Subject: Towing vehicle for our wheeled racks

We move parts to the assembly lines in wheeled racks of up to 500 kg, pushed by hand. We want a low driverless tractor that follows the 50 mm magnetic tape on our floor, drives under a rack, couples itself and tows it forward. We and our sister plants expect to take 300 a year.

The racks stay as they are. The legs are 870 mm apart. The towing catch is a steel pocket open underneath, 60 mm long in the direction of travel and 100 mm wide. Its lower edge is 310 mm above the floor, its roof at 360 mm, and its centre 150 mm behind the rack's front. Taking up slack can jerk it with 2 kN. Racks are picked up on level floor, but the route has a 2 degree ramp and right-angle bends of 600 mm radius.

The tractor may be 1,600 mm long, 480 mm wide and 150 kg, with 20 mm of ground clearance. It should reach 40 m/min and run six hours, about a third laden, a third empty and the rest at stations. Our chargers are 24 V. A flat battery may cost us five minutes, and nobody may lift more than 20 kg. A dead tractor must be easy to push aside.

People cross the aisles. It must halt before it touches anything standing in its path, and stop at once if it is touched. The stop button must stay within reach with a rack coupled and follow ISO 13850. The hall is indoors and mopped, with grit on the floor.

We aim for a build cost below 6,000 euros. You have a general sheet-metal and machine shop, and suppliers for castings, forgings, mouldings, extrusions, gears, heat treatment, plating and electronics, so the choice is yours.

The designer's answer:

**What the racks and the ramp ask**

I assume 120 kg for the tractor and 2% rolling resistance. The ramp then needs (500 + 120) × 9.81 × (sin 2° + 0.02) = 334 N. The 2 kN jerk sizes the coupling, not the drive.

The catch leaves 310 mm of height. I set the deck at 290 mm and the coupling 537 mm behind the bumper. The rack's front then stands at 387 mm, so the control panel on the nose stays open to the hand.

**A driving pair that steers itself**

Two driven wheels fixed in the body would steer by turning the whole tractor. The tail, 728 mm behind the axle, would swing 126 mm for 10° of correction. A driven wheel with a steering motor avoids that, but adds a gear motor, a driver and an encoder. The cost aim speaks against it.

I put two driven wheels in a box that swivels freely ±90° under the body. A speed difference between the wheels turns the box, and a tape sensor 182 mm ahead of the swivel guides it. Two inductive switches tell which side it is on and stop the tractor at 75°. I estimate about 50° in a right-angle bend of 600 mm.

Motors in line with the wheels do not fit: 2 × 172 mm of motor, 2 × 40 mm of wheel and the 70 mm foot of the swivel make 494 mm, against 472 mm between the sides at the width limit. They lie across the box instead, ahead of and behind the axle, and drive through 06B chains, 25 to 25 teeth.

Each bought 200 W, 24 V gear motor gives 16 N m at 100 rpm. On 150 mm wheels that is 2 × 16 / 0.075 = 427 N against the 334 N needed, and 47 m/min. The chain pulls 16 N m / 38 mm = 421 N, and the gearhead allows 500 N there. At twice the rated torque it would pull 842 N, so the motor drivers are set to limit the motor current to 12 A, against 11 A rated: 421 × 12 / 11 = 459 N. The wheels can then still pull 427 × 12 / 11 = 466 N, more than tyres pressed with 720 N pass on at a friction of 0.6. Each 20 mm wheel shaft runs in two 6204 bearings.

**Keeping the tyres on the floor**

Castors in front and fixed wheels behind carry the body. At the foot of the ramp the floor under the drive lies 526 × tan 2° × 668 / 1,194 = 10 mm low, so a rigid drive would hang in the air. The drive therefore slides with its swivel shaft, 20 mm down and 13 mm up, and rolls ±3° on a 16 mm pin.

A spring of 5 mm wire, 62 mm outside, has a rate of 5.7 N/mm. Set by 83 mm it presses with about 475 N. With roughly 25 kg of drive unit the tyres carry 720 N. The ramp needs a friction of 334 / 720 = 0.46, and 0.50 at its foot.

The 30 mm shaft of C45 runs in two lined bushes. At full droop the pull bends it with 427 N × 152 mm = 65 N m, or 25 MPa. A 5.5 kg ballast bar under the nose helps to keep the castors down against the spring and the pull on the coupling.

To push the tractor aside, a crank lifts the wheels 12 mm. It needs at most 800 N × 17 mm = 13.6 N m before friction, and the self-locking worm motor gives 24 N m. Without power, a lever on each motor frees its brake.

**A pin that may miss the pocket**

A hook would need the rack to stand exactly right. A pin driven up by a motor could jam under the pocket's edge. So a spring raises the pin 50 mm and a crank only pushes it down. If the pin meets the rack's frame it waits and springs in when the pocket comes over it. The crank gives 5 N m / 25 mm = 200 N against at most 96 N from the pin's spring and the collar's.

The raised pin stands 35 mm inside the pocket. Its 44 mm head takes the wear, so it is 42CrMo4, induction-hardened, with a ground and chromed shank. The worst jerk, at the head's upper edge, bends the bored 25 mm shank with 2,000 N × 52 mm = 104 N m, or 82 MPa. A lined bush guides it below and a sprung acetal collar at deck level, which also shuts the well against grit.

**A battery that two people change**

Charging in place cannot meet five minutes, so the pack is exchanged. Lithium would be lighter, but two 12 V 40 Ah gel blocks serve the cost aim. They give about 770 Wh. The round averages 0.35 × 215 + 0.35 × 100 + 0.30 × 40 = 122 W, which makes 6.3 hours.

The 29 kg pack slides out through a side door on acetal runners. After 170 mm it meets a stop with its weight still on the runners. One person lifts its near end over the stop while the far end slides on the runners. A second then takes the far handle, and each carries 14.5 kg.

**Plates, bar and little tooling**

At 300 a year, castings or mouldings would have to carry their tools over few pieces. The body is laser-cut S235, mostly 3 to 10 mm, with tabs that stand in slots of the left side plate and set most cross members for welding. Covers, lid, nose and door are cut and folded. Shafts and housings are turned from C45, and the coupling's block and the lift's pedestal are milled from aluminium bar. Runners and bumper guides are sawn from acetal and drilled or milled. Wheels, castors, motors, bearings, chains and panel controls are bought.

**Stopping, and the wires to a turning drive**

An infrared sensor behind the nose window watches 0.7 m ahead at full speed. With tyres at a friction of 0.6, the laden train slows at (432 + 122) / 620 = 0.89 m/s² and needs 0.35 m plus reaction time. Down the ramp it is 0.55 m/s² and 0.56 m. Behind that stands a rubber bumper with 17 mm of travel and a switch at each side.

Most power leads run along the left wall and most signals along the right. Five leads reach the drive in a free loop of 400 mm behind the bridge, clamped at both ends, so the swivel needs no slip ring.

**Building and reaching it**

The body is welded and coated, then gets its wheels, ballast and bumper guides. The pin unit comes up from below, then the guide and lift go in from above. The finished drive comes up from below, and its top plate locks it in. Nose, bumper, lid and battery follow, and the covers close the deck. The lid opens to 110° over the electrics. Two screwed covers open the rest.

**Check against the brief**

- Length and width: met, 1,400 mm and about 450 mm at worst. The tape sensor's bracket can swing out to 227 mm from the centreline and a castor to 222 mm.
- Passing under the catch: met on level floor, 298.3 mm over the screw heads with the pin down. Towing through the ramp's foot is to be tested: the body bridges the bend there and stands 391 × tan 2° × 803 / 1,194 = 9 mm higher at the pin, which leaves 2.5 mm under the catch.
- Ground clearance: met on level floor, 25 mm. A sharp crest at the top of the ramp leaves about 15 mm; if you need 20 mm there too, the side plates must be cut higher.
- Mass: to be tested. I assumed 120 kg, but the pieces may add up to about 136 kg of your 150 kg, before the missing safety devices. The ramp would then need 343 N, still below 427 N.
- Speed: met on the level, 47 m/min at rated motor speed; down the ramp only half of that, so that it can halt.
- 500 kg on the ramp: motor pull met, 427 N. Grip to be tested, since at 136 kg the foot needs 343 / (720 − 57) = 0.52, and dusty or damp floor may not give it; the drive spring must then press harder.
- 2 kN jerk: to be tested. The pin takes it with 82 MPa, but it presses the acetal collar with 4,200 N / (25 × 6.2 mm) = 27 MPa.
- 600 mm bends: to be tested. I estimate only about a tenth in hand before the pull at 50° of steer lifts an inner wheel. A leg at the rack's front touches the side plate if the rack stands 44° to the tractor; to work out whether it does, I need its castors' places from you.
- Six hours: to be tested, 6.3 h worked out. Always laden it is 3.6 h. At 80% capacity 5.0 h remain, so the blocks must be larger or renewed sooner.
- 24 V charging: met for chargers of up to 8 A with a gel setting; whether yours are, I must ask.
- Battery change: 14.5 kg each, met; five minutes, to be tested.
- Pushing aside: to be tested. With the drive lifted it takes 136 × 9.81 × 0.02 = 27 N. Without power the gearheads turn too, and the raised pin keeps hold of the rack; a hand release for it isn't in the model yet and must be added.
- Mopping and grit: not shown. The deep-groove bearings are listed without seals and must be ordered sealed; splash on the open thrust bearing, chains and electrics has to be tested.
- Following the tape and coupling: to be tested. At 0.25 m/s the pin has (60 − 44) / 250 = 0.064 s to enter the pocket; if it misses, the approach must be slower.
- Halting in time: missed, and the braking distances are to be tested as well. On the ramp at most 0.14 m remains for reaction from full speed, and none at a friction of 0.50, so a floor tag ahead of the descent makes the controller halve the speed, which cuts the 0.71 m needed at that friction to 0.18 m. The infrared sensor has no stated personnel-safety rating, so two safety laser scanners must replace it, one at each front corner, rated to the level that the risk assessment sets. Their room in the nose and their view back along the sides have to be worked out, and they strain the cost aim.
- Stop when touched: missed at the sides and the rack, met only at the front bumper, whose switches open after about 4 mm. The sides and the rack have no contact switch. The train cannot halt within the bumper's 17 mm, so that is a last resort. Contact edges in the bumper's stop circuit must cover both sides, within the 480 mm of width; still open is how they pass the battery door and the arches, where drive and castors swing out. The racks stay as they are, so the scanners' fields must cover the path of their legs, also in bends. A single scanner in the middle would not do, for the side plates begin 88 mm behind the bumper and would hide the last 0.3 m before the rack's front.
- Stop button: reach met, 0.23 m ahead of the rack's front; ISO 13850 missed in height, since the button stands 0.25 m above the floor and the standard gives 0.6 to 1.7 m. A second button must stand at 0.6 m or more, on a sprung post at the nose that folds to pass under a rack; how it folds below 310 mm has to be worked out.
- Cost: not costed; the parts list has to be priced against 6,000 euros. The free swivel, gel batteries and untooled pieces serve it.

One more weak spot remains. At full lock, bump and roll together, I estimate that a tyre passes less than 2 mm below the pin unit. Tighter roll stops or more room there must be worked out before release.

**Not yet fit to cross an aisle**

The model that follows has no safety scanners, no contact edges along its sides and no second stop button. It must not be released without all three, because people cross its path.

design.py (build123d, millimetres) builds the pieces and their assembly, and ends with product, the parts list, where each made piece names the folder of its shop programs. Its other words: bodies: what moves as one, the first standing still; joins: how the copies of a body hold; joints: a tree, each at 0 in the pose drawn; stops: copies that meet at the end of a range; couples: gears, screws, belts and cables; followers: pushed along until they touch; rolls: how it runs on the floor; springs: their two ends; cables: drawn only; order: each copy with the way it comes from, and how far; show: about six seconds of the product at work; along: threaded on before the wire is fixed; pushed: stays until it is moved on; carries: the load of its use; yearly: how many are made in a year; spec: the ratings, loads, sizes and flows of such a product; drives: what moves each axis. Part 1 of 5:

FILE: design.py
"""One-way tunnel tractor that follows magnetic tape and tows racks by a lifting pin.

x runs across, y from the bumper's face to the tail, z up from the floor. The vehicle drives toward -y; its right side is -x.
"""
import functools
import math

from build123d import *


# ---------------------------------------------------------------- body
LENGTH, WIDTH, HEIGHT, CLEARANCE = 1400, 420, 290, 25
SKIN, SHEET, PANEL, WALL, PLATE, SLAB = 2, 3, 4, 6, 8, 10  # stock thicknesses
OUT = WIDTH / 2  # outer face of a side plate
IN = OUT - PANEL  # its inner face
APRON_Y, APRON_TOP = 44, 102
CHEEK = [(408, HEIGHT, 40), (88, 222, 12), (88, 135, 4), (APRON_Y, 106, 4)]  # y, z, radius along the nose's top edge
CASTOR_ARCH = [(62, CLEARANCE, 3), (70, 94, 22), (205, 94, 25), (220, CLEARANCE, 3)]
DRIVE_Y = 672
ARCH_FOOT, ARCH_TOP, ARCH_Z = 182, 83, 156  # half lengths and height of the drive arch
BEAM_Z, BEAM_END = 96, 196
BEAM_Y, BEAM_TOP = APRON_Y + PANEL, BEAM_Z + PLATE
TRAY_Z, TRAY_END, TRAY_TOP = 70, 440, 245
DECK_BEND, DECK_END, SLOPE, STRIP = 458, 590, 42, 38  # the deck turns down toward the lid's hinges
DECK_RADIUS = 8
BRIDGE_Z, BRIDGE_Y = 176, (594, 794)
BRIDGE_TOP = BRIDGE_Z + SLAB
BRIDGE_BAY = (-12, 170, 755)  # x from, x to, y: its rear edge is cut back where the swivel loop comes up
BAY_Y, FLOOR_Z = (940, 1280), 44  # battery bay
FLOOR_TOP = FLOOR_Z + PANEL
COVER_Z, COVER_SEAM, SEAM = HEIGHT - SKIN, 834, 1.5
LINTEL_Z, LEDGE = COVER_Z - WALL, 54
COVER_HEM, HEM_ROOM = 20, 6  # the covers' front and rear edges are folded down past the ends of rails and lintels
TAIL_Y = LENGTH - SHEET  # inner face of the rear wall
RAIL_Y, RAIL_PITCH, RAIL_SCREW_Z, RAIL_LENGTH, RAIL_DROP = 713, 124, 258, 230, 40
COVER_SCREW_X, MID_SCREW_PITCH = 162, 210
MID_SCREWS = [(s * COVER_SCREW_X, RAIL_Y + k * MID_SCREW_PITCH / 2) for s in (-1, 1) for k in (-1, 1)]
REAR_SCREW_Y = range(855, LENGTH, 130)
REAR_SCREWS = [(s * COVER_SCREW_X, y) for s in (-1, 1) for y in REAR_SCREW_Y]
SOCKET = (865, 101)  # y, z of the charging socket
SOCKET_FACE, FLAP_T, FLAP_HINGE, FLAP_OPEN = (33, 2), 2.5, 19.5, 180  # its flange; the flap's hinge stands so far above its middle
CHARGE_HOLE = (-130, SOCKET[1])  # x, z: the charging lead passes the front bulkhead clear of the door's sweep
DUCT_X, DUCT_Z, DUCT_HOLE = 175, 200, 35  # the looms' way through the bulkheads
EYE_Y, EYE_HOLE = 772, 36  # window of the rack sensor
# The cross members stand by tabs in slots of the left side plate, and are welded and ground flush there
BEAM_TABS, TRAY_TABS, BRIDGE_TABS = [(53, 65), (122, 152)], [(240, 280), (370, 410)], [(610, 650), (738, 778)]  # along y
FLOOR_TABS, WHEEL_PLATE_TABS = [(980, 1030), (1190, 1240)], [(1295, 1320), (1360, 1385)]
BULKHEAD_TABS, TAB_PLAY = [(80, 120), (210, 250)], 0.2  # along z
BALLAST, BALLAST_Z = (176, 160, 25), 43  # keeps the castors down against the drive spring and the pull on the pin
BALLAST_Y = BEAM_Y + 2 + BALLAST[1] / 2
BALLAST_SCREWS, BALLAST_THREAD = [(s * x, y) for s in (-1, 1) for x, y in ((58, 72), (40, 182))], 16

# ---------------------------------------------------------------- castors and rear wheels
CASTOR_X, CASTOR_Y, CASTOR_D, CASTOR_W, TRAIL = 158, 120, 75, 25, 26
CASTOR_HOLES = [(i * 61.5 / 2, j * 51.5 / 2) for i in (-1, 1) for j in (-1, 1)]
REAR_X, REAR_Y, REAR_D, REAR_W, REAR_H = 160, 1340, 100, 32, 125
REAR_HOLES = [(i * 30, j * 40) for i in (-1, 1) for j in (-1, 1)]

# ---------------------------------------------------------------- nose
FACE_Y, FACE_X, FLANGE_Y, FLANGE_X = 48, 122, 92, 168  # corners of the faceted shell
PANEL_Z = 215
CAP_Z, CAP_END = PANEL_Z - SKIN - SHEET, 128
SHELL_Z = BEAM_TOP + 0.5
SHELL_PLAN = [(-IN + 1, FLANGE_Y), (-FLANGE_X, FLANGE_Y), (-FACE_X, FACE_Y), (FACE_X, FACE_Y), (FLANGE_X, FLANGE_Y), (IN - 1, FLANGE_Y)]
SHELL_RADIUS = 4
SHELL_SCREW_X, SHELL_SCREW_Z = 188, (139, 199)
POST_W = 30
WINDOW, WINDOW_Z = (100, 52), 156
SLOT, SLOT_Z, LAMP_PITCH, LAMP_STANDOFF = (24, 70), 159, 88, 10
LAMP_BOARD, LAMP_PLUG_Y = (24, 96), -35
BOARD_T = 1.6
AERIAL_X, AERIAL_Z, AERIAL_LEAN = -181, 118, 14
SMA_D, SMA_PITCH, SMA_PROUD, SMA_PLUG = 6.35, 0.706, 8, 4  # SMA, 1/4-36: the barrel stands so far out, and the plug goes so far on
SMA_WASHER, SMA_NUT = (10.2, 6.5, 0.5), (7.9, 1.8)
SCANNER, SCANNER_Y, SCANNER_PITCH = (96, 48, 50), 56, 50  # width, height, depth
SCANNER_BACK = SCANNER_Y + SCANNER[2]
SCANNER_FOOT_Y = SCANNER_BACK + 20

# ---------------------------------------------------------------- control lid
LID_Y, LID_X, LID_OPEN = 100, IN - 2, 110
HINGE_X, HINGE_L, HINGE_LEAF, HINGE_T, KNUCKLE = 148, 48, 21, 2.5, 10
HINGE_HOLES = (15, 14)  # along the pin and from it
LID_SCREWS = [(-142, 115), (142, 115)]
STOP_AT, BEACON_AT, TOGGLE_AT, ROCKER_AT = (-121, 160), (136, 316), (138, 226), (138, 178)
BUTTONS = [(-130 + 54 * k, 212) for k in range(5)]
PANEL_HOLE = 22.3  # IEC 60947-5-1 mounting hole
ROCKER = (42, 22)  # its cut-out
VOICE_AT, VOICE, VOICE_HOLES = (-98, 314), (92, 108, 10), (76, 92)
DISPLAY_AT, DISPLAY, DISPLAY_HOLES = (18, 312), (122, 90, 5), (112, 80)
HANDLE_Y, HANDLE_PITCH, HANDLE_H = 138, 116, 24

# ---------------------------------------------------------------- bumper
BAR_Z, BAR_H, BAR_DEPTH, BAR_LENGTH, TONGUE = 89, 32, 23, 416, 10
CARRIER_Y = BAR_DEPTH
CARRIER_BACK = CARRIER_Y + PANEL
BUMPER_TRAVEL = APRON_Y - CARRIER_BACK
EAR_Z, EAR_X, EAR_END, CARRIER_X = BEAM_TOP + 1, 160, 60, IN - 4  # the ears have room to rock between the side plates
STRIP_H = TONGUE - 1  # the strip that clamps the bar's tongue
BAR_SCREWS = [(x, BAR_Z - BAR_H / 2 - TONGUE / 2) for x in range(-180, 181, 90)]
GUIDE_X, GUIDE_Z, GUIDE_D = 95, 86, 10
GUIDE_BLOCK, GUIDE_PITCH, GUIDE_SEAT, GUIDE_POCKET = (40, 38, 20), 27, 15, 18
GUIDE_SPIGOT, ROCK = 7, 0.8  # the carrier hangs on the pins' spigots with so much play, and rocks when one end is struck
GUIDE_WASHER = (12, 4.3, 1)  # ISO 7093, M4
GUIDE_HEAD, CAM_LIFT = (16, 22, 8), 4.5  # diameter, length, ramp
SWITCH, SWITCH_ROLLER, SWITCH_NOSE, PLUNGER_TRAVEL = (50, 30, 20), 10, 14, 5.5  # limit switch with roller plunger
SWITCH_X, SWITCH_Y = GUIDE_X - GUIDE_HEAD[0] / 2 - SWITCH_ROLLER / 2 + CAM_LIFT, 118  # its roller, level with the guide pin's axis
SWITCH_HOLES = [(-36, -10), (-36, 10)]

# ---------------------------------------------------------------- battery bay and door
DOOR_Y, DOOR_GAP = (950, 1273), 2
PIVOT_X, PIVOT_Y, DOOR_TAB = -197, 982, 22
DOOR_STOP = (-175, PIVOT_Y + DOOR_TAB - OUT - PIVOT_X + 4.25)
PULL_AT, PULL = (1111, 191), (44, 62)  # y, z and cut-out of the flush pull
CATCH_Y, CATCH_PITCH = 1120, 35  # under the lintel, above the pull
DOOR_PLAY = 1.5  # up and down, for the tolerances of the bends and the welded opening
BATTERY, BATTERY_X, BATTERY_Y = (166, 197, 171), 90, 1138
BAY_WINDOW = (350, 145)  # in the floor, between the runners
RUNNER_LENGTH, RUNNER_FOOT, RUNNER_H, RUNNER_BACK, RUNNER_PITCH = 400, (76, 5), 40, 12, 120  # acetal channel; its foot's edge from the batteries' middle, and thickness
RUNNER_MOUTH = (60, 20)  # length and depth of the taper that leads the tray in
PACK_Z, PACK_Y, PACK_SIDE = FLOOR_TOP + RUNNER_FOOT[1], 103, 22  # the slide-out tray: underside, half width, height of its sides
PACK_FLANGE, PACK_TAPER, PACK_LIFT = 116, (30, 8), 5  # half width over its flanges, their taper at the far end, and their room under the runners' lips
PACK_END, PACK_HANDLE_Z = (177.5, 60, 169), 129  # x, half width and height of both end walls; their handles lie 43 mm above the pack's centre of mass
CASE_HANDLE, CASE_HANDLE_HOLES, BAIL, BAIL_GRIP, BAIL_OPEN = (84, 40), (60, 26), (100, 55, 8), 13, 90  # folding handle: plate; the bail's width, reach and rod
PACK_LOCK, LOCK_L = (-191, 87), 12  # from the batteries' middle: a thumb screw clamps the tray's tongue to the floor, and is taken out before the pack is drawn
SILL_X, SILL, SILL_FLAT, SILL_PITCH = -BAY_WINDOW[0] / 2, (28, 80, 4.5), 13, 50  # the tray's stop: its square face, and its width, length and height
BATTERY_Z = PACK_Z + SKIN
BATTERY_TOP = BATTERY_Z + BATTERY[2]
CLAMP_TOP = BATTERY_TOP + PANEL
POLE = (55, 75)  # terminals from the battery's middle
CONNECTOR, CONNECTOR_X, TONGUE_L, CONNECTOR_HOLES = (48, 36, 17), -110, 15, [(32, -9.5), (32, 9.5)]  # the pack's socket, from its mouth
MAIN_FUSE, MAIN_FUSE_X, MAIN_FUSE_PITCH = (24, 16), 90, 38  # on the battery clamp
JUNCTION_AT, CHARGE_FUSE_AT, BAY_PITCH = (70, DUCT_Z), (-50, 140), 56  # x, z on the front bulkhead
JUNCTION, FUSE = (36, 16), (24, 20)  # width, height
BIGHT_X, BIGHT_Y, BIGHT_Z = -186, 1015, 105  # the plug's lead runs forward inside the door, and its slack hangs in front of the batteries down to that height
CLAMP_ROD = (6, 190)

# ---------------------------------------------------------------- drive unit, about its swivel axis
WHEEL_D, WHEEL_W, WHEEL_X, TREAD = 150, 40, 145, 8
AXLE_Z = WHEEL_D / 2
BOX_X, BOX_Y, BOX_Z, CROSS_Y = 80, 160, (28, 122), 35
CROSS_TABS = [(-68, -48), (48, 68)]  # set the cross plates apart in slots of the box top
BOX_TOP = BOX_Z[1] + WALL
CHAIN_PITCH, CHAIN_LINKS, TEETH, ROLLER, TOOTH_W = 9.525, 48, 25, 6.35, 5.3  # ISO 606 06B-1
SPROCKET_D, SPROCKET_HUB, SPROCKET_L, PINION_L = 80.1, 40, 25, 17  # the chain pulls 421 N at rated torque, 11 mm from the end of the motor's shaft
CENTRES = (CHAIN_LINKS - TEETH) / 2 * CHAIN_PITCH
MOTOR_SQUARE, MOTOR_PCD, MOTOR_SHAFT, MOTOR_BOSS, MOTOR_L, TAKE_UP = 90, 104, 15, 36, 172, 4
AXLE_D, BEARING_D, BEARING_W, SPACER_L = 20, 47, 14, 12  # 6204
AXLE_X = 48  # the inner bearing's inner face
CLIP_X = AXLE_X + 2 * BEARING_W + SPACER_L
CHAIN_X = CLIP_X + SPACER_L + TOOTH_W / 2
HUB_X, HUB_L = CLIP_X + SPACER_L + SPROCKET_L, 36
HOUSING_D, HOUSING_FLANGE, HOUSING_FLANGE_T, HOUSING_PCD = 56, 88, 6, 70
LOCK_WASHER, MOTOR_WASHER = (14.8, 8.1, 2), (12, 6.4, 1.6)  # DIN 127 B, M8; ISO 7089, M6
KEYWAY = (6, 12.8)  # width, and its floor from the axis
KEY_L, KEY_X = 20, (CLIP_X + SPACER_L + SPROCKET_L / 2, HUB_X + HUB_L / 2 - 0.5)
HUB_D, HUB_RIM, HUB_WEB, HUB_BOSS = WHEEL_D - 2 * TREAD, 7, 7, 40
GUARD_X, GUARD_Y, GUARD_SCREWS = 122, (-158, 44), [(70, -120), (70, 20)]
SHELF_Z, SHELF_Y, SHELF_X = 64, (-162, -198), 120  # tape sensor bracket
SHELF_SCREWS = [(-30, -138), (30, -138)]
TAPE_Y, TAPE_CASE, TAPE_POCKET, TAPE_SCREW_X = -182, (192, 28, 29), (172, 23, 27), 91
HALL_COUNT, HALL_PITCH = 16, 10
TAPE_BOARD, TAPE_STANDOFF_X, TAPE_STANDOFF = (168, 21), 40, 25
TAPE_PLUGS_X = (-24, 0, 24)  # marker switch, controller, marker switch: each upright JST PH plug lies under its own hole, and has 11 mm above it for its wires
MARKER_X = 108
ROLL_Z, ROLL_D, ROLL, ROLL_STOP_Z, ROLL_STOP_D = 50, 16, 3, 75, 10
ROLL_STOP_L, ROLL_STOP_END = 35, 45  # a dowel is pressed into each flat of the foot: its length, and its outer end from the axis
ROLL_BUSH, ROLL_PLAY = (22, 16, 28, 3), 1  # diameter, length, flange's diameter and thickness; end play between the cross plates
ROLL_CLIP_Y = CROSS_Y + PLATE + ROLL_PLAY / 2
FOOT_D, FOOT_Z, FOOT_FLAT = 70, (34, 86), CROSS_Y - ROLL_BUSH[3] - ROLL_PLAY / 2  # the main shaft's foot
SHAFT_D, SPIGOT_D, SPIGOT_FLAT = 30, 24, 8.5
THRUST_D, THRUST_H = 47, 11  # 51106
SEAT_Z = FOOT_Z[1] + THRUST_H
SPRING_Z, SPRING_D, SPRING_WIRE = (SEAT_Z + 4, BRIDGE_TOP - 3), 62, 5
DROOP, BUMP, SWIVEL = 20, 13, 90  # at the foot of a 2 degree ramp the floor under the drive lies 10 mm low
SLEEVE_Z, SLEEVE_D, SLEEVE_BORE, SLEEVE_SPIGOT, SLEEVE_FLANGE, SLEEVE_PCD = (122, 230), 44, 34, 65, 92, 78
BUSH_L = 20
TOP_Z, TOP_D, ARM = SLEEVE_Z[1] + DROOP, 80, (70, 14)
BUFFER_D, STOP_POST_L = 28, 88
STOP_POSTS = [(ARM[1] / 2 + BUFFER_D / 2, s * 63) for s in (-1, 1)]
# A vane hangs from the top plate before two inductive switches. Both see it within 5 degrees of straight ahead, one alone up to 75 degrees to its side, and none beyond
VANE_R, VANE_ARC, VANE_FACETS, VANE_Z, VANE_TAB = 50, 80, 5, (208, 243), (12, 23.5)  # the tab's width, and its end from the axis
VANE_SCREWS = [(-37, 0), (-28.5, 0)]
SWIVEL_SWITCH_ANGLE, SWIVEL_SWITCH_R, SWIVEL_SWITCH_Z, SWIVEL_SWITCH_L, SWIVEL_BRACKET_R = 35, 51.5, 224, 40, 77  # the arm passes over their barrels, inside their brackets

# ---------------------------------------------------------------- drive lift
LIFT_THROW, LIFT_ROLLER, LIFT_SHAFT, LIFT_IDLE = 17, 19, 14, 2  # the lowered roller stays LIFT_IDLE under the plate's lowest place; raised, it lifts the wheels 12 mm
LIFT_Z = TOP_Z - DROOP - LIFT_IDLE - LIFT_ROLLER / 2 + LIFT_THROW
CRANK_X, CRANK_D, CRANK_T, FLAG_X = TOP_D / 2 + 2, 52, 20, 55
PEDESTAL_X, PEDESTAL, PEDESTAL_PITCH, LIFT_PITCH = CRANK_X + CRANK_T + 2, (40, 76, 86), 40, 56
LIFT_BEARING, LIFT_SEAT, LIFT_LIP, LIFT_PILOT = (25, 47, 12), 46.98, 3, 3.5  # two 6005 in one N7 seat carry the roller's overhang; the motor's boss stands in its mouth
LIFT_BEARINGS_X = (PEDESTAL_X + LIFT_LIP, PEDESTAL_X + PEDESTAL[0] - LIFT_PILOT - LIFT_BEARING[2])
FLAG_R, SENSE_GAP = CRANK_D / 2 + 5, 1  # to the top of the flag screw's head; the lift's and the pin's inductive switches are set to this gap
FEELER_Y, FEELER_SCREWS = 48, [(-10, 18), (10, 18)]
EYE_BRACKET_X, EYE_BRACKET_Z, EYE_Z = -25, 255, COVER_Z - 12
EYE_SCREWS = [(-42, EYE_Y - 8), (-42, EYE_Y + 8)]
CLIP_SCREWS = [(s * (DUCT_X + 20), y) for s in (-1, 1) for y in (620, 715)]
LOOP_D, SADDLE_PITCH = 20, 38  # the drive unit's five leads in their spiral wrap
LOWER_GRIP, UPPER_GRIP, LOOP_REACH = (-20, 85, BOX_TOP), (-90, 112, 230), 250  # the saddles at both ends of their loop, and its rearmost y, from the swivel axis
LOOP_BRACKET_X, LOOP_BRACKET_Y = (-152, -122, -62), 105  # toe, upright, tip
LOOP_BRACKET_SCREWS = [(-142, LOOP_BRACKET_Y + k * 8) for k in (-1, 1)]

# ---------------------------------------------------------------- tow pin, about its own axis
PIN_Y, PIN_D, PIN_HEAD, PIN_TOP, STROKE = 537, 25, (44, 24), 345, 50
FLANGE_D, FLANGE_T, FLANGE_PCD = 92, 5, 70
HEAD_CONE = 7  # under the head
WELL_D, SKIRT_D, SKIRT_Z, LIP, DRAIN_D = 48, 52, 279, 3, 8  # the flange's skirt stands in the block, and its lip keeps the collar in
COLLAR_H, COLLAR_RECESS, COLLAR_SPRING = 12, 5, (32, 1.6)  # a sprung collar shuts the well and guides the raised pin
PIN_BLOCK_Z, PIN_BLOCK_X, PIN_BLOCK_Y, PIN_STEP = (238, HEIGHT - WALL), 42, (-51, 38), (-26.5, 258)
PIN_BUSH = (28, 12)  # outside diameter, length
PIN_FOOT, PIN_THREAD, PIN_BORE = 227, 22, (16, 339)
PIN_FRAME_Z, PIN_FRAME_X, PIN_FRAME_SCREWS = BRIDGE_Z, (-48, 54), [(-12, 271), (12, 271)]  # a tyre at full bump and roll passes under it
PIN_FRAME_FOOT = (28, -18)  # half width, end
PIN_ROLLER, ROLLER_W, ROLLER_SPACER, PIN_CRANK_Y = 16, 5, (8, 5.2, 3), PIN_BLOCK_Y[0] + 3  # bearing 625
PIN_PLATE_Y = PIN_CRANK_Y + SLAB + 1.5  # the plate's front edge
PIN_CRANK_Z = PIN_BLOCK_Z[0] + PIN_ROLLER / 2 - STROKE / 2
WORM_HOLES = [(x, z) for x in (-35, 13) for z in (-15, 15)]
DOWEL_AT, PIN_SENSOR_X = (29, 8), 42
PIN_SENSOR_Z = [PIN_BLOCK_Z[0] - WALL / 2 - k * STROKE for k in (0, 1)]
ROD_D, ROD_L, PIN_SPRING = 10, 96, (15, 1.6)
SPRING_PLATE_SCREWS = [(-14, -27), (14, -27)]

# ---------------------------------------------------------------- electrics
CHASSIS_Y, CHASSIS_X, CHASSIS_Z = (236, 432), 195, TRAY_Z + SHEET + 10
CHASSIS_TOP = CHASSIS_Z + SHEET
CHASSIS_SCREWS = [(s * 182, y) for s in (-1, 1) for y in (247, 421)]
DRIVER_X, DRIVER_Y, DRIVER, DRIVER_PITCH = 152, 330, (80, 33), 134
BOARD, BOARD_Y, BOARD_STANDOFF = (190, 100), 288, 10
BOARD_HOLES = [(i * 90, j * 45) for i in (-1, 0, 1) for j in (-1, 1)]
ROW_Y, ROW_PITCH = 386, 76
ROW = {"relay": (-86, 45, 70), "converter": (-38, 46, 26), "fuses": (16, 52, 22), "contactor": (77, 60, 58)}  # x, width, height
HEADERS = {  # the middles of the controller's plugs
    "safety": (-72, 42), "pin motor": (-54, 42), "supply": (-34, 42), "pin up": (14, 42), "pin down": (30, 42), "motor supply": (50, 42), "lift motor": (70, 42),
    "tape": (-72, 29), "drive down": (-50, 29), "drive up": (-34, 29), "rack": (-18, 29), "right swivel": (-50, 9), "left swivel": (-34, 9), "right driver": (-84, -5), "left driver": (84, -5),
    "radio": (-72, -42), "right lamp": (-52, -42), "scanner": (-18, -42), "reader": (18, -42), "panel": (46, -40), "left lamp": (74, -42),
}
RADIO_AT, RADIO, RADIO_PITCH = (-105, 170), (44, 18), 90
READER_Y, READER_HOLES = 350, [(i * 20, j * 58) for i in (-1, 1) for j in (-1, 1)]
READER_GROMMET, LEAD_HOLE, BEAM_HOLE, BEAM_HOLE_D = (0, 219), 12, (0, 172), 16
LID_CLIP_X, LID_CLIP_DOWN, LID_CLIP_OFF = (-60, 85, 160), 84, 10  # across, down the ramp, and the cable's middle from the sheet

PITCH = {3: 0.5, 4: 0.7, 5: 0.8, 6: 1, 8: 1.25, 10: 1.5}  # ISO metric coarse
TAP_DRILL = {3: 2.5, 4: 3.3, 5: 4.2, 6: 5, 8: 6.8}
CLEAR = {3: 3.4, 4: 4.5, 5: 5.5, 6: 6.6, 8: 9, 10: 11}
CLINCH, CLINCH_BODY = {4: 5.4, 5: 6.4, 6: 8.7}, {4: 7.9, 5: 8.7, 6: 11}  # self-clinching nuts: their holes and their bodies
DOWEL_FIT = 0.02  # holes for m6 dowels are reamed so much under size
BUSH_FIT = 0.04  # wrapped bushes (ISO 3547) are sold so much over their H7 seat
X, Y, Z = Vector(1, 0, 0), Vector(0, 1, 0), Vector(0, 0, 1)
BASE = (Align.CENTER, Align.CENTER, Align.MIN)
HANG = (Align.CENTER, Align.CENTER, Align.MAX)


# ================================================================ drawing aids
def at(x, y, z, up=Z, ahead=None):
    """A place whose own z points along up."""
    return Location(Plane((x, y, z), x_dir=ahead or (Y if abs(Vector(up).X) > 0.99 else X), z_dir=up))


def circle_of(pcd, count=4, start=45):
    return [polar(pcd / 2, start + 360 * k / count) for k in range(count)]


def polar(radius, angle):
    return radius * math.cos(math.radians(angle)), radius * math.sin(math.radians(angle))


def corners(width, length):
    return [(i * width / 2, j * length / 2) for i in (-1, 1) for j in (-1, 1)]


def above(points, z, base=Location()):
    return [base * Pos(x, y, z) for x, y in points]


def below(points, z, base=Location()):
    return [base * at(x, y, z, -Z) for x, y in points]


def outline(points, plane=Plane.XY):
    """A polygon on a plane; a third number rounds that corner."""
    with BuildSketch(plane) as sketch:
        with BuildLine():
            Polyline([p[:2] for p in points], close=True)
        make_face()
        for p in points:
            if len(p) > 2:
                fillet(sketch.vertices().sort_by_distance((*p[:2], 0))[0], p[2])
    return sketch.sketch


def folded(path, thickness, plane, radius=None):
    """The section of a bent sheet: path is one of its faces, and the metal lies to the left of it."""
    radius = radius or thickness
    points = [Vector(p) for p in path]
    lefts = [Z.cross(b - a).normalized() for a, b in zip(points, points[1:])]
    near, far = [tuple(points[0])[:2]], [tuple(points[0] + lefts[0] * thickness)[:2]]
    for p, a, b in zip(points[1:], lefts, lefts[1:]):
        outside = a.cross(b).Z > 0
        near.append((p.X, p.Y, radius + thickness * outside))
        far.append((*tuple(p + (a + b) * (thickness / (1 + a.dot(b))))[:2], radius + thickness * (not outside)))
    return outline([*near, tuple(points[-1])[:2], tuple(points[-1] + lefts[-1] * thickness)[:2], *far[::-1]], plane)


def half_section(points):
    """Radius and height of a round piece, to revolve about z."""
    return outline(points, Plane.XZ)


def drill(places, d, depth):
    with Locations(*places):
        Cylinder(d / 2, depth, align=HANG, mode=Mode.SUBTRACT)


def through(points, d, plane=Plane.XY):
    """Holes square to a plane, through everything."""
    with Locations(*[plane.location * Pos(*p) for p in points]):
        Cylinder(d / 2, 3 * LENGTH, mode=Mode.SUBTRACT)


def tap_blind(places, d, depth):
    """A thread of that depth; its tap drill goes three pitches further and ends in a point."""
    core, floor = TAP_DRILL[d], depth + 3 * PITCH[d]
    drill(places, d, depth)
    drill(places, core, floor)
    with Locations(*[place * Pos(0, 0, -floor) for place in places]):
        Cone(0, core / 2, 0.3 * core, align=HANG, mode=Mode.SUBTRACT)


def countersink(places, d, deeper=0):
    """For an ISO 10642 head, 2.24 d across."""
    with Locations(*places):
        Cone(CLEAR[d] / 2, 1.12 * d + deeper, 1.12 * d + deeper - CLEAR[d] / 2, align=HANG, mode=Mode.SUBTRACT)


def block(x, y, z, mode=Mode.ADD):
    """A box between two values of each coordinate."""
    with Locations((sum(x) / 2, sum(y) / 2, sum(z) / 2)):
        Box(abs(x[1] - x[0]), abs(y[1] - y[0]), abs(z[1] - z[0]), mode=mode)


def opening(size, middle, radius, plane=Plane.XY):
    """A window with round corners, through everything."""
    with BuildSketch(plane) as window:
        with Locations(middle):
            RectangleRounded(*size, radius)
    extrude(window.sketch, LENGTH, both=True, mode=Mode.SUBTRACT)


def eased(span):
    """The slot for a tab."""
    return span[0] - TAB_PLAY / 2, span[1] + TAB_PLAY / 2


def ring(outer, inner, height, edge=0):
    with BuildPart() as part:
        Cylinder(outer / 2, height, align=BASE)
        Hole(inner / 2)
        if edge:
            chamfer(part.edges().filter_by(GeomType.CIRCLE), edge)
    return part.part


# ================================================================ places
SIDE = (-1, 1)
DRIVE = Pos(0, DRIVE_Y, 0)
HALVES = [DRIVE, DRIVE * Rot(0, 0, 180)]  # left and right half of the drive unit
AXLES = [half * at(0, 0, AXLE_Z, X, Z) for half in HALVES]  # z is the distance from the middle, the keys point along x
CHAINS = [half * at(CHAIN_X, 0, AXLE_Z, -X, -Y) for half in HALVES]
MOTORS = [half * at(BOX_X, -CENTRES, AXLE_Z, X) for half in HALVES]
PHASE = 90 - 180 / TEETH  # the motor's sprocket stands half a tooth on
PINIONS = [chain * Pos(CENTRES, 0, 0) * Rot(0, 0, PHASE) for chain in CHAINS]
OUTPUTS = [motor * Rot(0, 0, 180 - PHASE) for motor in MOTORS]
LIFT = DRIVE * at(0, 0, LIFT_Z, X)  # z is the distance from the swivel axis
FEELERS = [DRIVE * Pos(FLAG_X, s * FEELER_Y, BRIDGE_TOP) * Rot(0, 0, 90 - 90 * s) for s in SIDE]
SWIVEL_BRACKETS = [DRIVE * Rot(0, 0, 90 + s * SWIVEL_SWITCH_ANGLE) * Pos(0, SWIVEL_BRACKET_R, BRIDGE_TOP) for s in SIDE]  # y points away from the swivel axis
PIN = Pos(0, PIN_Y, 0)
PIN_WEB = PIN_BLOCK_Y[0] - PANEL
PIN_MOTOR = PIN * at(0, PIN_WEB, PIN_CRANK_Z, Y)
PIN_CRANK = PIN * at(0, PIN_CRANK_Y, PIN_CRANK_Z, Y, Z)
RAMP = Pos(0, DECK_BEND, HEIGHT) * Rot(SLOPE, 0, 0)  # the sloping face: -y runs down it
HINGES = [RAMP * Pos(s * HINGE_X, -STRIP, 0) for s in SIDE]
DECK_LEAF_HOLES, LID_LEAF_HOLES = [[hinge * Pos(i * HINGE_HOLES[0], s * HINGE_HOLES[1], 0) for hinge in HINGES for i in SIDE] for s in (1, -1)]
LID_CLIPS = [RAMP * at(x, -LID_CLIP_DOWN, -SKIN, -Z) for x in LID_CLIP_X]
FACET = Vector(FLANGE_X - FACE_X, FLANGE_Y - FACE_Y, 0).normalized()
FACETS = [at(s * (FACE_X + FLANGE_X) / 2, (FACE_Y + FLANGE_Y) / 2, SLOT_Z, Vector(s * FACET.Y, -FACET.X, 0), Vector(FACET.X, s * FACET.Y, 0)) for s in SIDE]
LAMP_POSTS = [facet * Pos(0, k * LAMP_PITCH / 2, 0) for facet in FACETS for k in SIDE]
SWITCHES = [at(s * SWITCH_X, SWITCH_Y, GUIDE_Z, Z, s * X) for s in SIDE]  # x is the way that the plunger points
SWITCH_SCREWS = [(s * (SWITCH_X + x), SWITCH_Y + y) for s in SIDE for x, y in SWITCH_HOLES]
CASTOR_BOLTS = [(s * CASTOR_X + x, CASTOR_Y + y) for s in SIDE for x, y in CASTOR_HOLES]
REAR_BOLTS = [(s * REAR_X + x, REAR_Y + y) for s in SIDE for x, y in REAR_HOLES]
GUIDE_SCREWS = [(s * GUIDE_X + k * GUIDE_PITCH / 2, BEAM_Y + GUIDE_BLOCK[1] - 10) for s in SIDE for k in SIDE]
SCANNER_FEET = [(s * SCANNER_PITCH / 2, SCANNER_FOOT_Y) for s in SIDE]
RADIO_SCREWS = [(RADIO_AT[0] + s * RADIO_PITCH / 2, RADIO_AT[1]) for s in SIDE]
MODULE_SCREWS = [(s * DRIVER_X, DRIVER_Y + k * DRIVER_PITCH / 2) for s in SIDE for k in SIDE] + [(x, ROW_Y + k * ROW_PITCH / 2) for x, _, _ in ROW.values() for k in SIDE]
RUNNERS = [Pos(0, BATTERY_Y, FLOOR_TOP) * Rot(0, 0, 90 - 90 * s) for s in SIDE]
GROOVE_Y, GROOVE_Z, LIP_Y = PACK_FLANGE + 0.5, RUNNER_FOOT[1] + PACK_SIDE + PACK_LIFT, PACK_Y + SKIN  # the runner's groove: back, roof, and the edge of its lip
RUNNER_HOLES = [(k * RUNNER_PITCH, GROOVE_Y + RUNNER_BACK / 2) for k in (-1, 0, 1)]
RUNNER_SCREWS = [(x, BATTERY_Y + s * y) for s in SIDE for x, y in RUNNER_HOLES]
SILL_SCREWS = [(SILL_X - SILL_FLAT / 2, s * SILL_PITCH / 2) for s in SIDE]
LOCK_AT = (PACK_LOCK[0], BATTERY_Y + PACK_LOCK[1])
CLAMP_SCREWS = [(CONNECTOR_X + x, y) for x, y in CONNECTOR_HOLES], [(MAIN_FUSE_X, s * MAIN_FUSE_PITCH / 2) for s in SIDE]  # socket, fuse
CATCH_SCREWS = [(PIVOT_X, CATCH_Y + k * CATCH_PITCH / 2) for k in SIDE]
BAY_SCREWS = [(x + k * BAY_PITCH / 2, z) for x, z in (JUNCTION_AT, CHARGE_FUSE_AT) for k in SIDE]
FEELER_FEET = [(FLAG_X + x, DRIVE_Y + s * (FEELER_Y + y)) for s in SIDE for x, y in FEELER_SCREWS]
SWIVEL_FEET = [tuple((bracket * Pos(x, y, 0)).position)[:2] for bracket in SWIVEL_BRACKETS for x, y in FEELER_SCREWS]
PEDESTAL_SCREWS = [(PEDESTAL_X + PEDESTAL[0] / 2, DRIVE_Y + s * PEDESTAL_PITCH / 2) for s in SIDE]
LOWER_SADDLE_SCREWS, UPPER_SADDLE_SCREWS = [[(x + s * SADDLE_PITCH / 2, y) for s in SIDE] for x, y, _ in (LOWER_GRIP, UPPER_GRIP)]
VOICE_SCREWS = [(VOICE_AT[0] + x, VOICE_AT[1] + y) for x, y in corners(*VOICE_HOLES)]
DISPLAY_SCREWS = [(DISPLAY_AT[0] + x, DISPLAY_AT[1] + y) for x, y in corners(*DISPLAY_HOLES)]
HANDLE_SCREWS = [(s * HANDLE_PITCH / 2, HANDLE_Y) for s in SIDE]


def on_ramp(distance):
    """y and z of the sloping face, so far down from the deck."""
    return tuple((RAMP * Pos(0, -distance, 0)).position)[1:]


# ================================================================ welded body
def side_profile():
    arch = [(DRIVE_Y - ARCH_FOOT, CLEARANCE, 5), (DRIVE_Y - ARCH_TOP, ARCH_Z, 8), (DRIVE_Y + ARCH_TOP, ARCH_Z, 8), (DRIVE_Y + ARCH_FOOT, CLEARANCE, 5)]
    return outline([(APRON_Y, CLEARANCE, 3), *CASTOR_ARCH, *arch, (LENGTH, CLEARANCE, 3), (LENGTH, HEIGHT, 3), *CHEEK], Plane.YZ)


RAIL_SCREWS = [(RAIL_Y + k * RAIL_PITCH / 2, RAIL_SCREW_Z) for k in SIDE]


def make_left_side_plate():
    level = ((BEAM_TABS[:1], BEAM_Z, PLATE), (TRAY_TABS, TRAY_Z, SHEET), (BRIDGE_TABS, BRIDGE_Z, SLAB), (FLOOR_TABS, FLOOR_Z, PANEL), (WHEEL_PLATE_TABS, REAR_H, PLATE))
    with BuildPart() as plate:
        extrude(side_profile(), PANEL, dir=X)
        through(RAIL_SCREWS, CLEAR[5], Plane.YZ)
        countersink([at(PANEL, y, z, X) for y, z in RAIL_SCREWS], 5)
        for tabs, z, thickness in level:
            for tab in tabs:
                block((0, PANEL), eased(tab), eased((z, z + thickness)), Mode.SUBTRACT)
        block((0, PANEL), eased(BEAM_TABS[1]), eased((BEAM_Z - PLATE, BEAM_TOP)), Mode.SUBTRACT)  # open into the castor's arch
        for y in (BAY_Y[0] - SHEET, BAY_Y[1]):
            for tab in BULKHEAD_TABS:
                block((0, PANEL), eased((y, y + SHEET)), eased(tab), Mode.SUBTRACT)
    return plate.part


def add_tabs(spans, z):
    for span in spans:
        block((IN, OUT), span, z)


def make_right_side_plate():
    with BuildPart() as plate:
        extrude(side_profile(), PANEL, dir=X)
        extrude(outline([(DOOR_Y[0], FLOOR_TOP, 3), (DOOR_Y[1], FLOOR_TOP, 3), (DOOR_Y[1], LINTEL_Z, 3), (DOOR_Y[0], LINTEL_Z, 3)], Plane.YZ), PANEL, dir=X, mode=Mode.SUBTRACT)
        through([SOCKET], 24.5, Plane.YZ)
        through(RAIL_SCREWS, CLEAR[5], Plane.YZ)
        countersink([at(0, y, z, -X) for y, z in RAIL_SCREWS], 5)
    return plate.part


def make_apron():
    with BuildPart() as apron:
        block((-IN, IN), (0, PANEL), (CLEARANCE, APRON_TOP))
        through([(s * GUIDE_X, GUIDE_Z) for s in SIDE], 17, Plane.XZ)  # for the bumper's springs
    return apron.part


def make_castor_beam():
    with BuildPart() as beam:
        block((-IN, IN), (BEAM_Y, BEAM_END), (0, PLATE))
        add_tabs(BEAM_TABS, (0, PLATE))
        through(CASTOR_BOLTS, 8)
        through(GUIDE_SCREWS + SCANNER_FEET, 5)
        through(RADIO_SCREWS + SWITCH_SCREWS, 4)
        through(BALLAST_SCREWS, CLEAR[8])
        through([BEAM_HOLE], BEAM_HOLE_D)  # for the bumper switches' leads
    return beam.part


def make_ballast():
    with BuildPart() as ballast:
        Box(*BALLAST, align=BASE)
        tap_blind([Pos(x, y - BALLAST_Y, BALLAST[2]) for x, y in BALLAST_SCREWS], 8, BALLAST_THREAD)
    return ballast.part


BALLAST_SPACER = (16, 10, BEAM_Z - BALLAST_Z - BALLAST[2])


def make_ballast_spacer():
    return ring(*BALLAST_SPACER)


def make_nose_tray():
    with BuildPart() as tray:
        extrude(folded([(BEAM_END, BEAM_TOP), (BEAM_END, TRAY_Z), (TRAY_END, TRAY_Z), (TRAY_END, TRAY_TOP)], SHEET, Plane.YZ), IN, both=True)
        add_tabs(TRAY_TABS, (TRAY_Z, TRAY_Z + SHEET))
        through(CHASSIS_SCREWS + [(x, READER_Y + y) for x, y in READER_HOLES], CLINCH[4])
        through([READER_GROMMET], LEAD_HOLE)
        drill([at(s * DUCT_X, TRAY_END, DUCT_Z, Y) for s in SIDE], DUCT_HOLE, SHEET)
    return tray.part


def make_shell_post():
    with BuildPart() as post:
        block((-POST_W / 2, POST_W / 2), (0, WALL), (SHELL_SCREW_Z[0] - 10, SHELL_SCREW_Z[1] + 10))
        through([(SHELL_SCREW_X - IN + POST_W / 2, z) for z in SHELL_SCREW_Z], 5, Plane.XZ)
    return post.part


def make_front_deck():
    with BuildPart() as deck:
        extrude(folded([(DECK_END, HEIGHT), (DECK_BEND, HEIGHT), on_ramp(STRIP - SEAM / 2)], WALL, Plane.YZ, DECK_RADIUS), IN, both=True)
        through([(0, PIN_Y)], SKIRT_D + 0.4)
        through([(x, PIN_Y + y) for x, y in circle_of(FLANGE_PCD)], CLEAR[6])
        drill(DECK_LEAF_HOLES, 4, WALL)
    return deck.part


def make_bridge():
    (front, back), (start, end, bay) = BRIDGE_Y, BRIDGE_BAY
    with BuildPart() as bridge:
        extrude(outline([(-IN, front), (IN, front), (IN, back), (end, back, 5), (end, bay, 15), (start, bay, 15), (start, back, 15), (-IN, back)]), SLAB, dir=Z)
        add_tabs(BRIDGE_TABS, (0, SLAB))
        through([(0, DRIVE_Y)], SLEEVE_SPIGOT + 0.4)
        through([(x, DRIVE_Y + y) for x, y in circle_of(SLEEVE_PCD)], 6)
        through([(x, DRIVE_Y + y) for x, y in STOP_POSTS], 10)
        through(PEDESTAL_SCREWS, CLEAR[8])
        countersink([at(x, y, 0, -Z) for x, y in PEDESTAL_SCREWS], 8)  # the drive unit swings close under it
        through(FEELER_FEET + SWIVEL_FEET + EYE_SCREWS + CLIP_SCREWS + [(x, DRIVE_Y + y) for x, y in LOOP_BRACKET_SCREWS], 5)
    return bridge.part


def bulkhead_plate():
    """The lintels lie on its shoulders, and the cover on its middle."""
    block((-IN, IN), (0, SHEET), (FLOOR_Z, LINTEL_Z))
    block(eased((LEDGE - IN + TAB_PLAY, IN - LEDGE - TAB_PLAY)), (0, SHEET), (LINTEL_Z, COVER_Z))
    for tab in BULKHEAD_TABS:
        block((IN, OUT), (0, SHEET), tab)


def make_front_bulkhead():
    with BuildPart() as bulkhead:
        bulkhead_plate()
        through([(DUCT_X, DUCT_Z)], DUCT_HOLE, Plane.XZ)
        through([CHARGE_HOLE], LEAD_HOLE, Plane.XZ)
        through(BAY_SCREWS, CLINCH[4], Plane.XZ)
    return bulkhead.part


def make_rear_bulkhead():
    with BuildPart() as bulkhead:
        bulkhead_plate()
        opening((340, 100), (0, DUCT_Z), 20, Plane.XZ)  # air for the batteries
    return bulkhead.part


def make_battery_floor():
    with BuildPart() as floor:
        block((-IN, IN), BAY_Y, (0, PANEL))
        add_tabs(FLOOR_TABS, (0, PANEL))
        opening(BAY_WINDOW, (0, BATTERY_Y), 20)
        through([(x, BATTERY_Y + y) for x, y in SILL_SCREWS], 4)
        through([*RUNNER_SCREWS, (PIVOT_X, PIVOT_Y), DOOR_STOP], 5)
        through([LOCK_AT], 6)
    return floor.part


def make_wheel_plate():
    with BuildPart() as plate:
        block((-IN, IN), (BAY_Y[1] + SHEET, TAIL_Y), (0, PLATE))
        add_tabs(WHEEL_PLATE_TABS, (0, PLATE))
        through(REAR_BOLTS, 8)
        opening((220, 84), (0, REAR_Y), 15)  # air for the batteries
    return plate.part


def make_rear_wall():
    with BuildPart() as wall:
        block((-IN, IN), (0, SHEET), (CLEARANCE, HEIGHT))
    return wall.part


def make_lintel():  # welded from below, so that the cover lies flat on it
    with BuildPart() as lintel:
        block((0, LEDGE), (COVER_SEAM + SEAM + HEM_ROOM, TAIL_Y - 1 - HEM_ROOM), (0, WALL))
        through([(IN - COVER_SCREW_X, y) for y in REAR_SCREW_Y] + [(IN + PIVOT_X, PIVOT_Y)], 5)
        through([(IN + x, y) for x, y in CATCH_SCREWS], 3)
    return lintel.part


# ================================================================ deck
def make_deck_rail():
    with BuildPart() as rail:
        extrude(folded([(0, -RAIL_DROP), (0, 0), (-LEDGE, 0)], SHEET, Plane.XZ), RAIL_LENGTH / 2, both=True)
        through([(COVER_SCREW_X - IN, k * MID_SCREW_PITCH / 2) for k in SIDE], CLINCH[5])
        through([(y - RAIL_Y, z - COVER_Z) for y, z in RAIL_SCREWS], CLINCH[5], Plane.YZ)
    return rail.part


def cover_sheet(front, back):
    extrude(folded([(back, SKIN - COVER_HEM), (back, SKIN), (front, SKIN), (front, SKIN - COVER_HEM)], SKIN, Plane.YZ), IN - 1, both=True)


def make_drive_cover():
    with BuildPart() as cover:
        cover_sheet(DECK_END + SEAM, COVER_SEAM)
        through(MID_SCREWS, CLEAR[5] + 0.5)
        through([(0, EYE_Y)], EYE_HOLE)
    return cover.part


def make_rear_cover():
    with BuildPart() as cover:
        cover_sheet(COVER_SEAM + SEAM, TAIL_Y - 1)
        through(REAR_SCREWS, CLEAR[5] + 0.5)
    return cover.part


def make_eye_window():
    with BuildPart() as window:
        Cylinder(EYE_HOLE / 2 + 6, SKIN, align=BASE)
    return window.part


# ================================================================ nose
def make_nose_shell():
    with BuildPart() as shell:
        extrude(folded(SHELL_PLAN, SKIN, Plane.XY.offset(SHELL_Z), SHELL_RADIUS), CAP_Z - SHELL_Z, dir=Z)
        with BuildSketch(Plane.XZ.offset(-FACE_Y)):
            with Locations((0, WINDOW_Z)):
                RectangleRounded(*WINDOW, 2)
        extrude(amount=-SKIN, mode=Mode.SUBTRACT)
        with BuildSketch(*[Plane(facet) for facet in FACETS]):
            RectangleRounded(*SLOT, 2)
        extrude(amount=-SKIN, mode=Mode.SUBTRACT)
        drill(LAMP_POSTS, 4.2, SKIN)
        through([(s * SHELL_SCREW_X, z) for s in SIDE for z in SHELL_SCREW_Z], CLEAR[5], Plane.XZ)
        through([(AERIAL_X, AERIAL_Z)], 6.5, Plane.XZ)  # SMA bulkhead jack
    return shell.part


def make_nose_cap():
    plan = [SHELL_PLAN[0], *[(*p, SHELL_RADIUS + SKIN * (p[1] == FACE_Y)) for p in SHELL_PLAN[1:-1]], SHELL_PLAN[-1], (IN - 1, CAP_END, 2), (-IN + 1, CAP_END, 2)]
    with BuildPart() as cap:
        extrude(outline(plan), SHEET, dir=Z)
        through(LID_SCREWS, CLINCH[4])
    return cap.part


def pane(size, lap):
    with BuildPart() as window:
        with BuildSketch():
            RectangleRounded(size[0] + 2 * lap, size[1] + 2 * lap, 3)
        extrude(amount=SKIN)
    return window.part


def make_scanner_window():
    return pane(WINDOW, 6)


def make_lamp_lens():
    return pane(SLOT, 4)


def make_lamp_board():
    with BuildPart() as board:
        Box(*LAMP_BOARD, BOARD_T, align=BASE)
        through([(0, k * LAMP_PITCH / 2) for k in SIDE], 3.2)
    return board.part


def make_scanner_bracket():
    top = WINDOW_Z + SCANNER[1] / 2 - BEAM_TOP
    with BuildPart() as bracket:
        extrude(folded([(0, top), (0, 0), (30, 0)], SHEET, Plane.YZ), 38, both=True)
        through([(x, y - SCANNER_BACK) for x, y in SCANNER_FEET], CLEAR[5])
        with BuildSketch(Plane.XZ):
            with Locations(*[(s * SCANNER_PITCH / 2, WINDOW_Z - BEAM_TOP) for s in SIDE]):
                SlotCenterToCenter(8, CLEAR[4], rotation=90)
            with Locations((0, WINDOW_Z - BEAM_TOP)):
                Circle(9)
        extrude(amount=-SHEET, mode=Mode.SUBTRACT)
    return bracket.part


def make_control_lid():
    knee = on_ramp((HEIGHT - PANEL_Z) / math.sin(math.radians(SLOPE)))
    with BuildPart() as lid:
        extrude(folded([on_ramp(STRIP + 1.5), knee, (LID_Y, PANEL_Z)], SKIN, Plane.YZ, 3), LID_X, both=True)
        fillet(lid.edges().filter_by(Axis.Z).group_by(Axis.Y)[0], 15)
        through([STOP_AT, BEACON_AT, *BUTTONS], PANEL_HOLE)
        through([TOGGLE_AT], 6.3)
        through(LID_SCREWS + HANDLE_SCREWS, CLEAR[4])
        through(VOICE_SCREWS + DISPLAY_SCREWS, CLEAR[3])
        drill(LID_LEAF_HOLES, CLINCH[4], SKIN)
        with BuildSketch(Plane.XY.offset(PANEL_Z)):
            with Locations(ROCKER_AT):
                Rectangle(*ROCKER)
            with Locations(DISPLAY_AT):
                RectangleRounded(DISPLAY_HOLES[0] - 11, DISPLAY_HOLES[1] - 11, 1)
            with Locations(VOICE_AT):
                Circle(33)
        extrude(amount=-SKIN, mode=Mode.SUBTRACT)
    return lid.part

# ================================================================ bumper
def make_bumper_carrier():
    foot, top = BAR_Z - BAR_H / 2 - TONGUE, EAR_Z + PANEL
    with BuildPart() as carrier:
        extrude(folded([(EAR_END - CARRIER_Y, top), (0, top), (0, foot)], PANEL, Plane.YZ), CARRIER_X, both=True)
        block((-EAR_X, EAR_X), (0, EAR_END), (top - 2 * PANEL - 2, top), Mode.SUBTRACT)  # only the ends are folded back
        block((PANEL - EAR_X, EAR_X - PANEL), (0, PANEL), (foot, top))
        through(BAR_SCREWS, 4, Plane.XZ)
        through([(s * GUIDE_X, GUIDE_Z) for s in SIDE], GUIDE_SPIGOT + ROCK, Plane.XZ)
    return carrier.part


CHANNEL = (4.5, GUIDE_Z - BAR_Z - 7, GUIDE_Z - BAR_Z + 7)  # depth, from, to
BAR_SECTION = [(0, -BAR_H / 2 - TONGUE), (0, CHANNEL[1]), (-CHANNEL[0], CHANNEL[1]), (-CHANNEL[0], CHANNEL[2]), (0, CHANNEL[2]), (0, BAR_H / 2),
               (-BAR_DEPTH, BAR_H / 2, BAR_H / 2 - 0.5), (-BAR_DEPTH, -BAR_H / 2, BAR_H / 2 - 0.5), (-PANEL, -BAR_H / 2), (-PANEL, -BAR_H / 2 - TONGUE)]
BAR_HOLLOW = [(-7, 11, 2), (-BAR_DEPTH + 4, 11, 9), (-BAR_DEPTH + 4, -11, 9), (-7, -11, 2)]


def make_bumper_bar():
    """A hollow D of rubber with a tongue for its screws and a channel for the guide pins' screws."""
    with BuildPart() as bar:
        extrude(outline(BAR_SECTION, Plane.YZ), BAR_LENGTH / 2, both=True)
        extrude(outline(BAR_HOLLOW, Plane.YZ), BAR_LENGTH / 2, both=True, mode=Mode.SUBTRACT)
        through([(x, z - BAR_Z) for x, z in BAR_SCREWS], CLEAR[4], Plane.XZ)
    return bar.part


def make_bar_strip():
    with BuildPart() as strip:
        with BuildSketch():
            RectangleRounded(BAR_LENGTH, STRIP_H, 1)
        extrude(amount=SKIN)
        through([(x, 0) for x, _ in BAR_SCREWS], CLEAR[4])
    return strip.part


GUIDE_L = BEAM_Y + GUIDE_BLOCK[1] - CARRIER_Y
GUIDE_PIN = [(0, 0), (GUIDE_SPIGOT / 2 - 0.3, 0), (GUIDE_SPIGOT / 2, 0.3), (GUIDE_SPIGOT / 2, PANEL + ROCK), (GUIDE_D / 2 - 0.3, PANEL + ROCK), (GUIDE_D / 2, PANEL + ROCK + 0.3),
             (GUIDE_D / 2, GUIDE_L), (GUIDE_HEAD[0] / 2, GUIDE_L), (GUIDE_HEAD[0] / 2, GUIDE_L + GUIDE_HEAD[1]),
             (GUIDE_HEAD[0] / 2 - CAM_LIFT, GUIDE_L + GUIDE_HEAD[1] + GUIDE_HEAD[2]), (0, GUIDE_L + GUIDE_HEAD[1] + GUIDE_HEAD[2])]
GUIDE_THREAD = 11


def make_guide_pin():
    with BuildPart() as pin:
        revolve(half_section(GUIDE_PIN), Axis.Z)
        tap_blind([at(0, 0, 0, -Z)], 4, GUIDE_THREAD)
    return pin.part


def make_guide_block():
    with BuildPart() as guide:
        block((-GUIDE_BLOCK[0] / 2, GUIDE_BLOCK[0] / 2), (0, GUIDE_BLOCK[1]), (-GUIDE_BLOCK[2] / 2, GUIDE_BLOCK[2] / 2))
        through([(0, 0)], GUIDE_D + 0.1, Plane.XZ)
        drill([at(0, 0, 0, -Y)], GUIDE_SEAT, GUIDE_POCKET)  # the spring's seat
        through([(k * GUIDE_PITCH / 2, GUIDE_BLOCK[1] - 10) for k in SIDE], CLEAR[5])
    return guide.part


BUMPER_SPRING = (14, 1.1, BEAM_Y + GUIDE_POCKET - CARRIER_BACK)  # outside diameter, wire, fitted length


def make_bumper_spring():
    return ring(BUMPER_SPRING[0], BUMPER_SPRING[0] - 2 * BUMPER_SPRING[1], BUMPER_SPRING[2])


# ================================================================ battery bay
DOOR_Z, PIVOT_HOLE = (FLOOR_TOP + DOOR_GAP, LINTEL_Z - DOOR_GAP - DOOR_PLAY), 8.2


def make_battery_door():
    front, back, (low, high) = DOOR_Y[0] + DOOR_GAP + 1, DOOR_Y[1] - DOOR_GAP, DOOR_Z
    tab_end = PIVOT_Y + 20
    with BuildPart() as door:
        extrude(folded([(DOOR_TAB, high), (0, high), (0, low), (DOOR_TAB, low)], SHEET, Plane.XZ.offset(-front)), tab_end - front, dir=Y)
        block((0, SHEET), (tab_end, tab_end + SHEET), (low + 8, high - 8))  # between the bend reliefs
        block((0, SHEET), (tab_end + SHEET, back), DOOR_Z)
        through([(OUT + PIVOT_X, PIVOT_Y)], PIVOT_HOLE)
        block((0, SHEET), (PULL_AT[0] - PULL[0] / 2, PULL_AT[0] + PULL[0] / 2), (PULL_AT[1] - PULL[1] / 2, PULL_AT[1] + PULL[1] / 2), Mode.SUBTRACT)
    return door.part


PIVOT_BUSH_L = DOOR_GAP + SHEET + DOOR_PLAY + 0.5
PIVOT_BUSH = [(2.65, 0), (6.5, 0), (6.5, DOOR_GAP), (4, DOOR_GAP), (4, PIVOT_BUSH_L - 0.3), (3.7, PIVOT_BUSH_L), (2.65, PIVOT_BUSH_L)]


def make_pivot_bush():
    with BuildPart() as bush:
        revolve(half_section(PIVOT_BUSH), Axis.Z)
    return bush.part


RUNNER_SECTION = [(RUNNER_FOOT[0], 0), (GROOVE_Y + RUNNER_BACK, 0), (GROOVE_Y + RUNNER_BACK, RUNNER_H), (LIP_Y, RUNNER_H), (LIP_Y, GROOVE_Z), (GROOVE_Y, GROOVE_Z), (GROOVE_Y, RUNNER_FOOT[1]), RUNNER_FOOT]


def make_tray_runner():  # its lip holds the tray's flange down; at the mouth only the foot is left, to set the tray on; both ends are tapered, so it serves either side
    end, (length, depth) = RUNNER_LENGTH / 2, RUNNER_MOUTH
    with BuildPart() as runner:
        extrude(outline(RUNNER_SECTION, Plane.YZ), end, both=True)
        for s in SIDE:
            extrude(outline([(s * (end - length), LIP_Y), (s * end, LIP_Y), (s * end, LIP_Y + depth)], Plane.XY.offset(RUNNER_FOOT[1])), RUNNER_H, dir=Z, mode=Mode.SUBTRACT)
        through(RUNNER_HOLES, CLEAR[5])
        through([PACK_LOCK], CLEAR[6])
    return runner.part
